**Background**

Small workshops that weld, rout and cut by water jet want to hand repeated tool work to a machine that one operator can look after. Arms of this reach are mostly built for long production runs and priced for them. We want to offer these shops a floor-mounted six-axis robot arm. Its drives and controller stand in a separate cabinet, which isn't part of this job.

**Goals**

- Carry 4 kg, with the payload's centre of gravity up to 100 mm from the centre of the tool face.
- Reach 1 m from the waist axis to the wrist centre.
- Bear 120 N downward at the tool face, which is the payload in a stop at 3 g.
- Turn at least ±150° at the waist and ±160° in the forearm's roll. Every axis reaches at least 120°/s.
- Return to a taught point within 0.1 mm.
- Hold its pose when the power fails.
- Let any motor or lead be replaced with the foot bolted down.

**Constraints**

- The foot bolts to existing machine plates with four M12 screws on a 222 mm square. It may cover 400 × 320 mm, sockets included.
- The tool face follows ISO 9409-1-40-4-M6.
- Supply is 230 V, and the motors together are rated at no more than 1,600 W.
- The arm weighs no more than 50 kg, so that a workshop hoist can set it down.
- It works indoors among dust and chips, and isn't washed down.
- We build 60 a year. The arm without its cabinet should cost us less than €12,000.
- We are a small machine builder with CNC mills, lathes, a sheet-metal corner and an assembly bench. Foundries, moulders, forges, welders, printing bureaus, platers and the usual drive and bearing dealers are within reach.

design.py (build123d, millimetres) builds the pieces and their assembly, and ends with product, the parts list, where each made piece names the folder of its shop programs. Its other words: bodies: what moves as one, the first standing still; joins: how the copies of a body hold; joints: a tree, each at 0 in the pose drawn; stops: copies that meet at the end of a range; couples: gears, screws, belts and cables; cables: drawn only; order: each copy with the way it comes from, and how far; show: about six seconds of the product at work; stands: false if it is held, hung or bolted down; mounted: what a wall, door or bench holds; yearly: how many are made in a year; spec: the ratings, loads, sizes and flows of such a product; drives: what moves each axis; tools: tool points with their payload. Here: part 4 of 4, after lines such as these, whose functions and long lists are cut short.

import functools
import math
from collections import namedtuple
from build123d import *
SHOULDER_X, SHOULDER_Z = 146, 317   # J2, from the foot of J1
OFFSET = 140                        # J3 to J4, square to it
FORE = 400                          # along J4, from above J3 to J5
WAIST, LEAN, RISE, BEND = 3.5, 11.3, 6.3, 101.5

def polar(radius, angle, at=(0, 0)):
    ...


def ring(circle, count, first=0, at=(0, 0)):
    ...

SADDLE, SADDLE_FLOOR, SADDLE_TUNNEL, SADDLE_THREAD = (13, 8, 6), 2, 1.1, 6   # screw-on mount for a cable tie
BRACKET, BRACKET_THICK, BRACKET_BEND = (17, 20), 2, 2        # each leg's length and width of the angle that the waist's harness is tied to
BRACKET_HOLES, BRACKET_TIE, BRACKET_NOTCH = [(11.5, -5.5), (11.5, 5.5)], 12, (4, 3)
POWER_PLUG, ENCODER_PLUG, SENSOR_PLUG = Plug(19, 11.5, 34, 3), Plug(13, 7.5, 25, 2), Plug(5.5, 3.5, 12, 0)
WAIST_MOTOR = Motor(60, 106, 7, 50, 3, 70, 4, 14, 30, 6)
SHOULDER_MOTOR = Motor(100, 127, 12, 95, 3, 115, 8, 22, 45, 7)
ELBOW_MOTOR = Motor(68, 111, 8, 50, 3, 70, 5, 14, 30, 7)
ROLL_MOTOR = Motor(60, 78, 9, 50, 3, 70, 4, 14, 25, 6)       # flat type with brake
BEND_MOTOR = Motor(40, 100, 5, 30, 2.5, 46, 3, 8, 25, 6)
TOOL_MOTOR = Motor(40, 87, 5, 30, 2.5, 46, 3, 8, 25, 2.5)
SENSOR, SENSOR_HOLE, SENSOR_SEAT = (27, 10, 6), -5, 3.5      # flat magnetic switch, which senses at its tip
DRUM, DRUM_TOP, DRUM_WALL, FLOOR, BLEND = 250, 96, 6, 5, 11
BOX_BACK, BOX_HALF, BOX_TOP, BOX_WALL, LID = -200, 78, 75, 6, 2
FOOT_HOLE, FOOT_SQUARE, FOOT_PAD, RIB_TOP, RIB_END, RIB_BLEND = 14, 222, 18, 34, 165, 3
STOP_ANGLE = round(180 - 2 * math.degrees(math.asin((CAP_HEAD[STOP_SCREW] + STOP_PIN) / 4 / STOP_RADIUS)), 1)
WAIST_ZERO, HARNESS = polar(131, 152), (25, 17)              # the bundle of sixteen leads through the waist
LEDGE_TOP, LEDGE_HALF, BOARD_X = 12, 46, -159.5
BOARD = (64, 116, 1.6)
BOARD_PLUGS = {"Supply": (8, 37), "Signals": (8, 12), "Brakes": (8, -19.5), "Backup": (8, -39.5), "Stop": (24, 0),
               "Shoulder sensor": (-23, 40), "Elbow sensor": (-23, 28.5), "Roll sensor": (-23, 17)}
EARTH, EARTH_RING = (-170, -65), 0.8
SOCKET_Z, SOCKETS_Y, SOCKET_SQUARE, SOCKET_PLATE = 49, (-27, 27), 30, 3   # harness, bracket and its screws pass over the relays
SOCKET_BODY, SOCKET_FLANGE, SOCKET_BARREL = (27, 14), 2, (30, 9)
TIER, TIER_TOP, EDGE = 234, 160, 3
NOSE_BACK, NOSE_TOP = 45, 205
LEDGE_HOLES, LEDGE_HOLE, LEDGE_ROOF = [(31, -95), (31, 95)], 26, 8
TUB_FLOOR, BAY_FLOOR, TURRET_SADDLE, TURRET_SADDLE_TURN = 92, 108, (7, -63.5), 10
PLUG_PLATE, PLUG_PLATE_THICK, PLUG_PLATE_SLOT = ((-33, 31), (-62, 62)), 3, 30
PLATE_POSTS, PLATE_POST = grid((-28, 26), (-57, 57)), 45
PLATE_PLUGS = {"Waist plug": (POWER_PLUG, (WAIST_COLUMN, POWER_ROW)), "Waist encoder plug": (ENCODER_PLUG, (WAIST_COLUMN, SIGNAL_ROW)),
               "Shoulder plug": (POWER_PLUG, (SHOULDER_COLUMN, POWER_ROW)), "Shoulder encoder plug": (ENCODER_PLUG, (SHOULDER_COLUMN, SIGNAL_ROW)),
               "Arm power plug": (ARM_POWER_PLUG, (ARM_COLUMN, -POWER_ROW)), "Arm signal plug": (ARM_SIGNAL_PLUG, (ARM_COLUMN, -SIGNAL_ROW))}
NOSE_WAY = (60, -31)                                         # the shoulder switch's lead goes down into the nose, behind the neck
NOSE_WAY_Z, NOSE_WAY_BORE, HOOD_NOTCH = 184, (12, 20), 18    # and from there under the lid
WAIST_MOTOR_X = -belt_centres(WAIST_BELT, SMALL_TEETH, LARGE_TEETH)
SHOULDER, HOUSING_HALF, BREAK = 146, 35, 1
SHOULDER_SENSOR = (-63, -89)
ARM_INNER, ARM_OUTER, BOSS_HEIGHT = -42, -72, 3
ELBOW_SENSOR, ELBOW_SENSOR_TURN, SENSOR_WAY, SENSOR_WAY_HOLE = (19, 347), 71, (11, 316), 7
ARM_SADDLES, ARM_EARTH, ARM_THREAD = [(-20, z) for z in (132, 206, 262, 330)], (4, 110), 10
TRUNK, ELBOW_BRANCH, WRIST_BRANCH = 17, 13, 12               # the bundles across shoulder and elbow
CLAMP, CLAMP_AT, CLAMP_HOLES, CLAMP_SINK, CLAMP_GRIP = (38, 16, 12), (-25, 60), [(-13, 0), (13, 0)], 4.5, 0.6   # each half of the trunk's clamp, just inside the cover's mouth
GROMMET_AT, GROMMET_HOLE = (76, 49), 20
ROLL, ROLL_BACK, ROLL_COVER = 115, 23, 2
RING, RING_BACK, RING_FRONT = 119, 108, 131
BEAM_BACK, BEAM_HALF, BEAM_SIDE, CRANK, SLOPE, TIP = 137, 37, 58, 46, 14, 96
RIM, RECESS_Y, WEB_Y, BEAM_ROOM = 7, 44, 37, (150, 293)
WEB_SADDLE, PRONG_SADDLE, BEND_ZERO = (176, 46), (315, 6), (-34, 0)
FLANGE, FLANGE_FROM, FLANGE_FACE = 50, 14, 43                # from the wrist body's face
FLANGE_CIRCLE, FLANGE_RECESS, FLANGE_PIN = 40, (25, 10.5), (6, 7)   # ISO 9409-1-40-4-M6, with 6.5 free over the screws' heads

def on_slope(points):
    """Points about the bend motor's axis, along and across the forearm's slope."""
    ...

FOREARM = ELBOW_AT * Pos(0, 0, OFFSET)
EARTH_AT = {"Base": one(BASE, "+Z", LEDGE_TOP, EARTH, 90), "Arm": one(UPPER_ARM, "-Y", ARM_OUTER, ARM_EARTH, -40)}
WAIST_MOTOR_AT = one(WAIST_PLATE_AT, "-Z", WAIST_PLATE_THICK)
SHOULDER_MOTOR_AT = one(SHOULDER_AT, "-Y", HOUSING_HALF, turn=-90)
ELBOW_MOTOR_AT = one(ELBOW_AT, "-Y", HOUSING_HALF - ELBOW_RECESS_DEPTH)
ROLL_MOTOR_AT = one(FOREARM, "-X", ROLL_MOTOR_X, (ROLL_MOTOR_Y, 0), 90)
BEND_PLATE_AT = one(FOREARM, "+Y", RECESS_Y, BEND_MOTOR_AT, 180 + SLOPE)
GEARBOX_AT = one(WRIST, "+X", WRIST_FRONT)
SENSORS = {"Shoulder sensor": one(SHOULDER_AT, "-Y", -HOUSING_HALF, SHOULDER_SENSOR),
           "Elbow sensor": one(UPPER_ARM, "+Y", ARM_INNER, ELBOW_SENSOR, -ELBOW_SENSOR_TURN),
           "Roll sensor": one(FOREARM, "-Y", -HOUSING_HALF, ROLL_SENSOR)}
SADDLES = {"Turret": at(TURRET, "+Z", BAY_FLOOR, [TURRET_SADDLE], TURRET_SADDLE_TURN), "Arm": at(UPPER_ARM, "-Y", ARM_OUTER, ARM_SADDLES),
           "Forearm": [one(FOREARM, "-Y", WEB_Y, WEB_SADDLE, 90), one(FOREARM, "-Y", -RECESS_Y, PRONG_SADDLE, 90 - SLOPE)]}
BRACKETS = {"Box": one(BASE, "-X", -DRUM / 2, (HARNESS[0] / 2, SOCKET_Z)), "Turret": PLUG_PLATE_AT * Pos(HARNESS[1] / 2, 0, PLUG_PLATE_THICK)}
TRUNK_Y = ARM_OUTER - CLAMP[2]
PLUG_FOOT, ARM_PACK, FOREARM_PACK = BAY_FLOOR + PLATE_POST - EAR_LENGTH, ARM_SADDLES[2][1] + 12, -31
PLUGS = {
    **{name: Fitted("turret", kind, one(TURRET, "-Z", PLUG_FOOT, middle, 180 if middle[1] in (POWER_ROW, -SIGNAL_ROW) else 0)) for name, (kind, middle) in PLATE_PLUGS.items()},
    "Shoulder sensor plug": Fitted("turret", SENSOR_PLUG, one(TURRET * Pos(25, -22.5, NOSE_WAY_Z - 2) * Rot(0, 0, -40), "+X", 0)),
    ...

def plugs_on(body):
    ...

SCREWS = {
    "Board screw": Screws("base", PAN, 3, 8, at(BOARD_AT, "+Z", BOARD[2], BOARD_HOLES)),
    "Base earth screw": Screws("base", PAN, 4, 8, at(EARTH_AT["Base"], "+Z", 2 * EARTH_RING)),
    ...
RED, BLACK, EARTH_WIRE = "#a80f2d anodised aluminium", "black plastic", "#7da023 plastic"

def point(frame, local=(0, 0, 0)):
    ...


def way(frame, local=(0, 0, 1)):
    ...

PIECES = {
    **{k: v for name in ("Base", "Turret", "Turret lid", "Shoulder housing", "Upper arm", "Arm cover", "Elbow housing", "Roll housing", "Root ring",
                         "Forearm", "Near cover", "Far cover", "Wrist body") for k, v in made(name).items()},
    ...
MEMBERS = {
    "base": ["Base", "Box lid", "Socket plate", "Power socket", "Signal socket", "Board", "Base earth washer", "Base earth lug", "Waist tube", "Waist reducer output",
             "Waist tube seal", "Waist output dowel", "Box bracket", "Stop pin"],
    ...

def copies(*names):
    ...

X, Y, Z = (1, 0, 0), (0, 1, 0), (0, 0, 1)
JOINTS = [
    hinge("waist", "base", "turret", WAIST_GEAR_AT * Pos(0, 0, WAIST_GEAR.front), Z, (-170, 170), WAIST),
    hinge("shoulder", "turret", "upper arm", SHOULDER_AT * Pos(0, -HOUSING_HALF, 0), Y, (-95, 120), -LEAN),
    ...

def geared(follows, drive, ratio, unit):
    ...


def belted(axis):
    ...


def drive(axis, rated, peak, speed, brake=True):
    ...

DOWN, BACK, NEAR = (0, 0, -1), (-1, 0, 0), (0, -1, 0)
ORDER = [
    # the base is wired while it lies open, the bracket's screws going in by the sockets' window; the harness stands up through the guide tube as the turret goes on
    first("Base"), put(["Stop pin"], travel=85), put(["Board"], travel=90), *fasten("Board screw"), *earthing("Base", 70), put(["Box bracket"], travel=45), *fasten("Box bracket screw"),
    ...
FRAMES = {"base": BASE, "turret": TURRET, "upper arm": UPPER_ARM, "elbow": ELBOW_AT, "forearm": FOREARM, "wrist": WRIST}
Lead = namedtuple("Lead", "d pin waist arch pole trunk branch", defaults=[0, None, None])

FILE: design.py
LEADS = {   # each motor's power lead, and its encoder lead
    "Waist": (Lead(5, (6, 8), (1.5, 6), 196), Lead(4, (0, 11), (6, 6.5), 191)),
    "Shoulder": (Lead(6, (9, 1), (9.5, 2), 197), Lead(4, (9, 6), (10.5, -3), 186)),
    "Elbow": (Lead(5, (2, 3), (1, 1), 197, 15, polar(5.7, 45), (4, 0)), Lead(4, (2, -3), (8.5, -6.5), 198, 17, polar(6.2, 0), (0, -3.6))),
    "Roll": (Lead(5, (-4, -2), (-5.5, 1), 195, 3, polar(5.7, 315), (-4, 0)), Lead(4, (-2, 2), (5.5, -3.5), 193, 12, polar(6.2, 90), (0, 3.6))),
    "Bend": (Lead(5, (-8, 4), (-9.5, 4), 195, -9, polar(5.7, 135), (3, 0)), Lead(4, (-11, 0), (-9, -6), 184, -1, polar(6.2, 180), (0, 3.4))),
    "Tool": (Lead(5, (-2, 10), (-4.5, 6), 197, -16, polar(5.7, 225), (-3, 0)), Lead(4, (-5, -2), (-4, -3.5), 188, 4, polar(6.2, 270), (0, -3.4))),
}
CENTRE_LANES = ring(3.5, 3)
SENSOR_LEADS = {"Shoulder sensor": Lead(3, None, (2, -4.5), NOSE_WAY_Z - 2), "Elbow sensor": Lead(3, None, (5, -7), 187, 8, CENTRE_LANES[0]),
                "Roll sensor": Lead(3, None, (-11, -3), 180, -5, CENTRE_LANES[2])}
ARM_EARTH_LEAD = Lead(3, (-7, -8), (-10.5, 0), 190, -5, CENTRE_LANES[1])
# The trunk's service loop bows out from the turret, 280 long from grommet to clamp; these are 142 to 251 apart over the shoulder's range
TRUNK_LOOP = [((41, -105, 197), (0.5, -0.7, 1)), ((51, -137, 227), (0.3, -1, 0.84)), ((74, -158, 270), (0.96, -0.07, 1))]
COIL_RADIUS, COIL_Y = 35, -63.5                              # the tool motor's leads under the near cover


def run(body, *stations, lane=(0, 0), across=Y):
    """Points with their headings on one link; a lane shifts a lead sideways within its bundle."""
    frame, side, before, through = FRAMES[body], Vector(across), Vector(), []
    for spot, heading in stations:
        heading = Vector(heading).normalized()
        if any(lane):
            side, before = (side - (before + heading) * (side.dot(heading) / (1 + before.dot(heading)))).normalized(), heading
        through.append([body, point(frame, tuple(Vector(spot) + side * lane[0] + heading.cross(side) * lane[1])), way(frame, tuple(heading))])
    return through


def bent(body, radius, *corners):
    """A run of straight lines on one link, rounded at each corner between its two ends, which it leaves out."""
    spots, stations = [Vector(corner) for corner in corners], []
    for before, corner, after in zip(spots, spots[1:], spots[2:]):
        coming, going = (corner - before).normalized(), (after - corner).normalized()
        reach = radius * math.tan(math.radians(coming.get_angle(going) / 2))
        for spot, heading in ((corner - coming * reach, coming), (corner + going * reach, going)):
            if min((spot - other).length for other in (spots[0], spots[-1], *(s for s, _ in stations))) > 1.5:
                stations.append((spot, heading))
    return run(body, *stations)


def outlet(body, place, motor, shift, heading=(-1, 0, 0)):
    """Where a lead comes into the motor's outlet, to one side of its middle: head on, or along the case if heading is Y or Z of the motor, or the reverse."""
    cap, heading = round(0.24 * motor.length), Vector(heading)
    middle, half = Vector(motor.frame / 2 + motor.outlet / 2, 0, cap - motor.length), (motor.outlet / 2, 0.175 * motor.frame, 0.35 * cap)
    spot = middle - Vector(*(h * size for h, size in zip(heading, half))) + Vector(Z if heading.Y else Y) * shift
    return [[body, point(place, tuple(spot)), way(place, tuple(heading))]]


def lug_end(body, name):
    return [[body, point(EARTH_AT[name], (0, -14, EARTH_RING + 2.3)), way(EARTH_AT[name], Y)]]


def sensor_end(body, name):
    return [[body, point(SENSORS[name], (-SENSOR[0] / 2, 0, SENSOR[2] / 2)), way(SENSORS[name], X)]]


def from_socket(side, y=0, z=0):
    return run("base", ((BOX_BACK + SOCKET_BODY[1], SOCKETS_Y[side] + y, SOCKET_Z + z), X))


def from_board(name):
    x, y = BOARD_PLUGS[name]
    return run("base", ((BOARD_X + x, y, LEDGE_TOP + BOARD[2] + 6), Z))


def to_board(name):
    return [[body, spot, DOWN] for body, spot, _ in from_board(name)]


def up_the_waist(lane):
    """From the tie in the box, under the reducer and up its bore, to the tie on the axis under the turret's lid."""
    box_tie, turret_tie = -DRUM / 2 - BRACKET_TIE, BAY_FLOOR + PLATE_POST + PLUG_PLATE_THICK + BRACKET_TIE
    return (run("base", ((box_tie - 5, 0, SOCKET_Z), X), ((-DRUM / 2, 0, SOCKET_Z), X), ((-96, 0, 30), (1, 0, -1.5)), ((-67, 0, 14), X), ((-22, 0, 14), X), ((0, 0, 36), Z), lane=lane)
            + run("turret", ((0, 0, turret_tie), Z), lane=lane))


def to_the_plate(wire, name):
    """Up the waist, and in an arch from the tie down into a plug of the turret's plate."""
    (kind, (x, y)), (u, v) = PLATE_PLUGS[name], wire.waist
    top = PLUG_FOOT + kind.length
    arch = bent("turret", 3 * wire.d, (-v, u, PLUG_FOOT), (-v, u, wire.arch), (x + wire.pole, y, wire.arch), (x + wire.pole, y, top))
    return up_the_waist(wire.waist) + arch + run("turret", ((x + wire.pole, y, top), DOWN))


def from_the_plate(wire, name):
    x, y = PLATE_PLUGS[name][1]
    return run("turret", ((x + wire.pole, y, PLUG_FOOT), DOWN))


def to_ledge(lane):
    return run("turret", ((*TURRET_SADDLE, BAY_FLOOR + SADDLE[2] + TRUNK / 2), (*polar(1, TURRET_SADDLE_TURN - 90), 0)), lane=lane, across=X)


def to_the_arm(lane=(0, 0)):
    """The trunk, from under the ledge's grommet to the far side of its clamp."""
    (x, z), half = CLAMP_AT, CLAMP[1] / 2
    return (run("turret", ((*LEDGE_HOLES[0], TIER_TOP - LEDGE_ROOF), Z), ((*LEDGE_HOLES[0], TIER_TOP), Z), *TRUNK_LOOP, lane=lane, across=X)
            + run("upper arm", ((-35, -122, -1), (0.27, 1, 0.32)), ((x, TRUNK_Y, z - half), Z), ((x, TRUNK_Y, z + half), Z), lane=lane, across=X))


def over_saddles(lane, *which, size=TRUNK, shift=0):
    return run("upper arm", *(((ARM_SADDLES[k][0] + shift, ARM_OUTER - SADDLE[2] - size / 2, ARM_SADDLES[k][1]), Z) for k in which), lane=lane, across=X)


def up_the_arm(wire, name):
    return from_the_plate(wire, name) + to_ledge(wire.trunk) + to_the_arm(wire.trunk) + over_saddles(wire.trunk, 0, 1)


def over_the_hub(lane=(0, 0)):
    """The branch to the motors of J3 and J4, as far as its tie."""
    return (over_saddles(lane, 3, size=ELBOW_BRANCH, shift=WRIST_BRANCH / 2)
            + run("upper arm", ((-25, -86, 402), (0.1, -0.1, 1)), ((1, -97, 459), (0.7, -0.2, 0.75)), lane=lane, across=X)
            + run("elbow", ((34, -101, 51), (1, 0.15, 0.5)), lane=lane, across=X))


def through_the_elbow(lane=(0, 0)):
    x, z = GROMMET_AT
    return run("elbow", ((67, -78, 57), (0.6, 0.9, -0.1)), ((x, -38, z), Y), ((x, HOUSING_HALF + 2, z), Y), lane=lane, across=DOWN)


def to_the_roll_cover(lane=(0, 0)):
    """The wrist's branch stays outside the arm's plane until it is clear of the arm's edge at any angle of the elbow."""
    return (over_saddles(lane, 3, size=ELBOW_BRANCH, shift=-ELBOW_BRANCH / 2)
            + run("upper arm", ((-37.5, -86, 403), (0.1, -0.1, 1)), ((-8, -97, 467), (0.65, -0.15, 0.8)), lane=lane, across=X)
            + run("elbow", ((13, -97, 82), (0.1, 0.2, 1)), ((10, -66, 122), (-0.1, 0.9, 0.5)), ((3, -21, 137), (0.05, 1, 0.25)), ((ROLL_BACK - 2, 0, OFFSET), X), lane=lane, across=X))


def into_the_forearm(lane=(0, 0)):
    saddle = (WEB_SADDLE[0], WEB_Y - SADDLE[2] - WRIST_BRANCH / 2, WEB_SADDLE[1])
    return run("forearm", ((RING_FRONT - 5, 0, 0), X), ((BEAM_ROOM[0], 0, 14), (0.55, -0.1, 1)), (saddle, X), lane=lane, across=NEAR)


def to_the_coil(lane):
    """The tool motor's leads lie in a loose turn round the trunnion, which closes and opens as the wrist bends."""
    saddle = (PRONG_SADDLE[0], -RECESS_Y - SADDLE[2] - 4.5, PRONG_SADDLE[1])
    turn = [(polar(COIL_RADIUS, angle, (FORE, 0)), polar(1, angle + 90)) for angle in (270, 0, 90)]
    return run("forearm", ((228, COIL_Y, 28), (1, 0, -0.25)), ((268, COIL_Y, 18), (1, 0, -0.25)), (saddle, (1, 0, -0.25)), ((360, COIL_Y, -11), (1, 0, -0.65)),
               *(((x, COIL_Y, z), (u, 0, v)) for (x, z), (u, v) in turn), ((FORE - COIL_RADIUS, COIL_Y, 12), (-0.5, 0, -0.9)), ((FORE - 15, COIL_Y - 1, -14), (0.9, 0, 0.3)), ((FORE, -47, 0), Y), lane=lane)


def motor_plug(axis, k):
    return (f"{axis} plug", f"{axis} encoder plug")[k]


def harness_leads(axis, k):
    """From the base's power or signal socket to the turret's plate, and for J3 to J6 on from there to the motor's plug."""
    wire = LEADS[axis][k]
    name = ("Arm power plug", "Arm signal plug")[k] if wire.trunk else motor_plug(axis, k)
    leads = [lead(wire.d, from_socket(k, *wire.pin), to_the_plate(wire, name))]
    if wire.trunk:
        route = up_the_arm(wire, name)
        if axis in ("Bend", "Tool"):
            route += run("upper arm", *(((-49, TRUNK_Y, z), Z) for z in (ARM_PACK - POWER_PLUG.length + 4, ARM_PACK)), lane=wire.branch, across=X)
            route += to_the_roll_cover(wire.branch) + into_the_forearm(wire.branch)
        leads.append(lead(wire.d, route, plug_end(motor_plug(axis, k), -1)))
    return leads


def motor_lead(axis, k):
    """From the plug to the motor: its own flying lead."""
    size, branch, shift, name = LEADS[axis][k].d, LEADS[axis][k].branch, 2.5 - 5 * k, motor_plug(axis, k)
    if axis == "Waist":
        start, end, low = PLATE_PLUGS[name][1], (WAIST_MOTOR_X + (WAIST_MOTOR.frame + WAIST_MOTOR.outlet) / 2, -shift), 126 - shift
        route = bent("turret", 3 * size + 2, (*start, PLUG_FOOT), (*start, low), (*end, low), (*end, TIER_TOP)) + outlet("turret", WAIST_MOTOR_AT, WAIST_MOTOR, shift, DOWN)
    elif axis == "Shoulder":
        start, end, low = PLATE_PLUGS[name][1], (LEDGE_HOLES[1][0] + shift, LEDGE_HOLES[1][1]), 121 + 1.2 * shift
        route = (bent("turret", 20, (*start, PLUG_FOOT), (*start, low), (*end, low), (*end, TIER_TOP))
                 + run("turret", ((*LEDGE_HOLES[1], TIER_TOP), Z), ((56, 97, 194), (1, 0, 0.35)), ((110, 104, 207), (1, 0.2, 0.1)), ((160, 118, 216), (1, 0.3, 0.25)),
                       ((185, 129, 241), (0, 0.2, 1)), lane=(shift, 0), across=X)
                 + outlet("turret", SHOULDER_MOTOR_AT, SHOULDER_MOTOR, shift, NEAR))
    elif axis == "Elbow":
        route = (over_the_hub(branch) + through_the_elbow(branch) + run("elbow", ((68, 82, 18), (-0.2, 0.8, -0.55)), lane=(shift, 0), across=DOWN)
                 + outlet("elbow", ELBOW_MOTOR_AT, ELBOW_MOTOR, -shift))
    elif axis == "Roll":
        route = (over_the_hub(branch) + through_the_elbow(branch) + run("elbow", ((73, 64, 63), (-0.1, 0.7, 0.7)), ((79, 85, 93), (0.45, 0.5, 0.75)), lane=(shift, 0), across=NEAR)
                 + outlet("elbow", ROLL_MOTOR_AT, ROLL_MOTOR, shift, DOWN))
    elif axis == "Bend":
        start, (x, z) = (FOREARM.inverse() * PLUGS[name].place).position, on_slope([(-(BEND_MOTOR.frame + BEND_MOTOR.outlet) / 2, shift)])[0]
        corners = [start, (start.X, -BEAM_SIDE, start.Z), (x, -BEAM_SIDE, z), (x, FOREARM_PACK, z)]
        route = bent("forearm", 2.9 * size, *corners) + outlet("forearm", BEND_PLATE_AT, BEND_MOTOR, shift, Z)
    else:
        route = to_the_coil((-shift, 0)) + run("wrist", ((0, -TOOL_MOTOR.frame / 2 - TOOL_MOTOR.outlet, 0), Y), lane=(shift, 0), across=Z)
    return lead(size, plug_end(name, 1), route)


def plug_end(name, side):
    """side: 1 toward the motor or switch, -1 toward the base."""
    body, kind, place = PLUGS[name]
    return [[body, point(place, (0, 0, 0 if side > 0 else -kind.length)), way(place)]]


def arm_sensor_leads(name):
    """From the board to the turret's plate, and on from there to the switch's plug under the arm's cover."""
    wire = SENSOR_LEADS[name]
    return [lead(wire.d, from_board(name), to_the_plate(wire, "Arm signal plug")), lead(wire.d, up_the_arm(wire, "Arm signal plug"), plug_end(f"{name} plug", -1))]


def shoulder_sensor_leads():
    """From the board to the plug under the lid, and from there up through the nose; behind the neck it stays inside the arm's inner face."""
    name, (x, y), z = "Shoulder sensor", NOSE_WAY, SHOULDER_Z + SHOULDER_SENSOR[1]
    wire, tail = SENSOR_LEADS[name], -HOUSING_HALF - SENSOR[2] / 2
    rise = run("turret", ((NOSE_BACK - 4, y, wire.arch), X), ((x - 10, y, wire.arch), X), ((x, y, wire.arch + 10), Z), ((x, y, NOSE_TOP), Z), ((x, tail + 3, z - 9), (0.05, -0.4, 1)))
    return [lead(wire.d, from_board(name), up_the_waist(wire.waist), plug_end(f"{name} plug", -1)), lead(wire.d, plug_end(f"{name} plug", 1), rise, sensor_end("turret", name))]


def tie(body, middle, heading, size, depth=None):
    """A cable tie round a bundle, which may be flatter along y."""
    plane = Plane(middle, z_dir=heading, x_dir=Vector(Y).cross(Vector(heading))) if depth else Plane(middle, z_dir=heading)
    place = lambda radius, angle: plane.from_local_coords((polar(radius, angle)[0], polar(radius * (depth or size) / size, angle)[1]))
    return lead(2, run(body, *((tuple(place(size / 2, a)), tuple(place(1, a + 90) - plane.origin)) for a in range(180, 541, 90))), finish="white plastic")


def saddle_tie(body, place, width, height):
    """A cable tie from its head beside the bundle, through the saddle, and over the bundle back to its head."""
    end, foot, top = SADDLE[0] / 2, SADDLE[2] - SADDLE_TUNNEL, SADDLE[2] + height + 0.5
    side, middle = max(width / 2, end) + 1, (foot + top) / 2
    loop = [((side, 0, middle), DOWN), ((end, 0, foot), BACK), ((-end, 0, foot), BACK), ((-side, 0, middle), Z), ((0, 0, top), X), ((side, 0, middle), DOWN)]
    return lead(1, [[body, point(place, spot), way(place, heading)] for spot, heading in loop], finish="white plastic")


def bracket_tie(body, place, deep, wide):
    """A cable tie round the bundle and the bracket's upright leg."""
    u0, u1, v, r = -deep - 0.5, BRACKET_THICK + 1, wide / 2 + 0.5, 2
    loop = [((u0 + r, -v), X), ((u1 - r, -v), X), ((u1, r - v), Y), ((u1, v - r), Y), ((u1 - r, v), BACK), ((u0 + r, v), BACK), ((u0, v - r), NEAR), ((u0, r - v), NEAR)]
    return lead(1, [[body, point(place, (*spot, BRACKET_TIE)), way(place, heading)] for spot, heading in loop + loop[:1]], finish="white plastic")


def lead(diameter, *runs, finish="black rubber"):
    return {"d": diameter, "finish": finish, "through": [station for part in runs for station in part]}


# Rails, all from the cabinet behind its breaker:
#   motors, 3 x 230 V and earth from each axis's own drive, by the power socket (5 A a pin, two pins a phase for shoulder and elbow):
#     waist 1.5 A (4.5 peak), shoulder 4 (10), elbow 2.6 (7.8), roll and bend 1 (3), tool 0.6 (1.8);
#   encoders, 5 V 0.1 A and a data pair each, by the signal socket; each also reports its motor's thermal protector;
#   24 V, 2.5 A, by the signal socket to the board's fuse, and from there, through a second fuse of 0.25 A, to three zero switches (10 mA each)
#     and, through two force-guided relays in series, to six brakes (shoulder 0.42 A, waist and elbow 0.3 each, roll, bend and tool 0.25 each).
#     Each brake has a switch that its drive's release signal closes, and a 33 V clamp that lets it bite in about 20 ms.
#     Two lines report the relays and the brakes' rail, which the cabinet reads before each start: a welded contact,
#     a shorted switch or an earthed brake core keeps the drives off;
#   3.6 V from the board's cell, through a resistor and a diode, keeps the turns count of all six encoders, so no axis has to seek its zero.
#     After service, J2 to J4 find it by their switches, J1 and J5 by a gauge pin, J6 by the flange's dowel hole, square to the gearbox's plate;
#   earth, from the power socket to a lug on the base and one on the upper arm; the other links are earthed by their motors' earth cores,
#     and lids and covers by their screws, whose threads and seats are masked in anodising.
# The stop button has two channels and is of category 1: all six drives brake at peak torque (the waist within 13 degrees from full speed
# and reach); after 0.3 s each channel drops its relay on the board, and then the torque goes. Without mains the drives short their motors' windings.
# The harness is in two parts, which meet at the turret's plug plate:
#   through the waist, shut in earthed metal, each lead is loose ETFE cores in braid, which slide on each other as they twist over 0.29 m
#     between the two brackets' ties. Both ties lie under a lid, so the waist's belt or a lead is renewed with the robot bolted down;
#   from the plate on, and from each motor but the tool's, every lead is screened torsion cable with a PUR sheath of 0.6, rated 600 V and 360 degrees a metre.
#     The screens of the power leads are earthed. Over the 0.17 m that J4 twists, from 10 inside its guide tube to the forearm's saddle,
#     the wrist's four leads have no sheath: they are loose ETFE cores in braid, as in the waist, and their sleeve runs on over them.
#     The tool motor's two leads are such cores, 1.3 across, from outlet to plug, and the encoder's pairs keep their screens:
#     they lie flat in the wrist body's groove as the motor slides in, and take J5's bend at the trunnion.
# A power lead is four 600 V cores of 0.5 mm2 (shoulder 0.75) and the brake's pair of 0.2, insulated alike; an encoder lead is three screened pairs.
# The power plugs bear 13 A a contact. In a motor's, an empty pair of poles parts the brake from phases and earth; in the arm's, five earths lie
# between the twelve phases and the four brakes with their common feed.
CABLES = [
    *(part for axis in LEADS for k in (0, 1) for part in (*harness_leads(axis, k), motor_lead(axis, k))),
    # each switch has a plug of its own, small enough to come back through its hole
    *shoulder_sensor_leads(), *arm_sensor_leads("Elbow sensor"), *arm_sensor_leads("Roll sensor"),
    lead(3, plug_end("Elbow sensor plug", 1), run("upper arm", ((SENSOR_WAY[0], -84, 304), Z),
         ((SENSOR_WAY[0], ARM_OUTER, SENSOR_WAY[1]), Y), ((SENSOR_WAY[0] + 0.5, ARM_INNER - 2, SENSOR_WAY[1]), (0.15, 1, 0.55))), sensor_end("upper arm", "Elbow sensor")),
    lead(3, plug_end("Roll sensor plug", 1), over_the_hub(),
         run("elbow", ((50, -78, 70), (-0.1, 0.9, 0.4)), ((58, -42, 84), (0.9, 0.4, 0.15))), sensor_end("elbow", "Roll sensor")),
    # the board's leads; the brakes' cores join the power leads, and the cell's the encoder leads, behind the sockets
    lead(4, from_socket(1, 6, -7), to_board("Supply")), lead(4, from_socket(1, 5, 1), to_board("Signals")),
    lead(3, from_socket(1, 11, 0), run("base", ((-152, 7, 32), (1, -0.5, -0.1))), to_board("Stop")),
    lead(3, from_socket(1, -7, -9), to_board("Backup")), lead(4, from_socket(0, 10, -4), to_board("Brakes")),
    lead(3, from_socket(0, -7, 9), run("base", ((-146, -44, 50), (0.7, -0.6, -0.5)), ((-134, -58, 30), (0, -0.4, -1))), lug_end("base", "Base"), finish=EARTH_WIRE),
    lead(3, from_socket(0, *ARM_EARTH_LEAD.pin), to_the_plate(ARM_EARTH_LEAD, "Arm power plug"), finish=EARTH_WIRE),
    lead(3, from_the_plate(ARM_EARTH_LEAD, "Arm power plug"), to_ledge(ARM_EARTH_LEAD.trunk), to_the_arm(ARM_EARTH_LEAD.trunk), lug_end("upper arm", "Arm"), finish=EARTH_WIRE),
    # braided sleeves keep the leads together where they flex in the open and through the roll's bore, and their ties
    lead(TRUNK, to_the_arm()), lead(WRIST_BRANCH, to_the_roll_cover(), into_the_forearm()), lead(ELBOW_BRANCH, over_the_hub(), through_the_elbow()),
    tie("upper arm", (-3.5, -97, 463), (0.7, -0.2, 0.75), 27, 15), tie("elbow", (58, -89, 57), (0.9, 0.7, 0.05), 15), tie("turret", (56, 97, 194), (1, 0, 0.35), 13),
    lead(3, run("upper arm", ((5, -100, 454), (1, 0, -0.7)), ((16, -100, 446), (1, 0, -0.7))), finish="white plastic"),
    # ties on brackets and saddles, and one behind the shoulder motor's grommet, take twist and pull off plugs and lugs
    bracket_tie("base", BRACKETS["Box"], *HARNESS), bracket_tie("turret", BRACKETS["Turret"], *HARNESS[::-1]),
    saddle_tie("turret", SADDLES["Turret"][0], TRUNK, TRUNK), tie("turret", (*LEDGE_HOLES[1], TIER_TOP - LEDGE_ROOF - 2), Z, 13),
    *(saddle_tie("upper arm", SADDLES["Arm"][k], *size) for k, size in ((0, (TRUNK, TRUNK)), (1, (TRUNK, TRUNK)), (3, (WRIST_BRANCH + ELBOW_BRANCH, ELBOW_BRANCH)))),
    saddle_tie("forearm", SADDLES["Forearm"][0], WRIST_BRANCH, WRIST_BRANCH), saddle_tie("forearm", SADDLES["Forearm"][1], 5, 9),
]

product = {
    "name": "Six-axis robot arm, 4 kg, 1 m",
    "yearly": 60,
    "pieces": PIECES,
    "bodies": {body: copies(*names, *(name for name, group in SCREWS.items() if group.body == body)) for body, names in MEMBERS.items()},
    "joins": [
        # the dowels, m6 in H7, lie shut in between two blind seats and need no join, but for the one in the tool flange's through hole
        ["Tool output dowel-1", "Tool flange-1", "press"], ["Stop pin-1", "Base-1", "press"],
        *([name, f"{holder}-1", "press"] for bush, holder in (("Turret grommet", "Turret"), ("Lead grommet", "Turret"), ("Elbow grommet", "Elbow housing"), ("Trunnion grommet", "Trunnion"),
                                                           ("Sensor grommet", "Upper arm"), ("Nose grommet", "Turret")) for name in copies(bush)),
        *([name, "Plug plate-1", "snap"] for name in copies(*PLATE_PLUGS)),
        *(["Arm plug tie-1", name, "tie"] for name in ("Arm saddle-3", *copies(*plugs_on("upper arm"))) if name != "Elbow plug-1"),   # which is squeezed between the others
        *(["Forearm plug tie-1", name, "tie"] for name in copies("Web post", *plugs_on("forearm"))),
        ["Shoulder magnet-1", "Upper arm-1", "glue"], ["Elbow magnet-1", "Elbow housing-1", "glue"], ["Roll magnet-1", "Root ring-1", "glue"], ["Bearing inner ring-1", "Trunnion-1", "glue"],
    ],
    "joints": JOINTS,
    "stops": [{"joint": "waist", "at": end - WAIST, "between": ["Stop screw-1", "Stop pin-1"]} for end in (-STOP_ANGLE, STOP_ANGLE)],
    # Where the circular spline is the output (waist and roll), the ratio is one more than the reducer's name says
    "couples": [geared("waist input", "waist", -81, "Waist reducer"), belted("Waist"), geared("shoulder rotor", "shoulder", -100, "Shoulder reducer"),
                geared("elbow rotor", "elbow", 100, "Elbow reducer"), geared("roll input", "roll", 51, "Roll reducer"), belted("Roll"),
                geared("bend input", "bend", -50, "Bend reducer"), belted("Bend"), geared("tool rotor", "tool", -80, "Tool gearbox")],
    # Rated: the motor's torque through its gearing at 70 to 75%, or the reducer's rating where that is less; peak likewise
    "drives": [drive("Waist", 72, 215, 140), drive("Shoulder", 175, 433, 150), drive("Elbow", 87, 204, 170),
               drive("Roll", 22, 56, 300), drive("Bend", 11, 23, 300), drive("Tool", 7.8, 23, 360)],
    "tools": [{"on": "Tool flange-1", "at": point(GEARBOX_AT, (0, 0, FLANGE_FACE)), "payload_kg": 4}],
    "cables": CABLES,
    "order": ORDER,
    "show": [{"move": {"waist": -50, "shoulder": 40, "elbow": -5, "roll": 30, "bend": -45, "tool": 90}, "seconds": 1.3},
             {"move": {"waist": -40, "shoulder": 62, "elbow": -22, "roll": 0, "bend": -42, "tool": 0}, "seconds": 0.7},
             {"move": {"waist": 40, "shoulder": 62, "elbow": -22, "roll": -25, "bend": -42, "tool": -120}, "seconds": 1.6, "steady": True},
             {"move": {"waist": 125, "shoulder": 15, "elbow": -45, "roll": -150, "bend": -150, "tool": 200}, "seconds": 1.4},
             {"move": {"waist": 0, "shoulder": 0, "elbow": 0, "roll": 0, "bend": 0, "tool": 0}, "seconds": 1.5}],
    "stands": False,
    "mounted": ["Base-1"],
    "spec": {"grams": 37500, "volts": 230, "watts": 1600, "mates": [["Tool flange-1", f"PCD {FLANGE_CIRCLE}"], ["Base-1", f"holes {FOOT_SQUARE}"]],
             "loads": [{"on": "Tool flange-1", "newtons": 120, "way": DOWN}]},   # the payload in a stop at 3 g
}
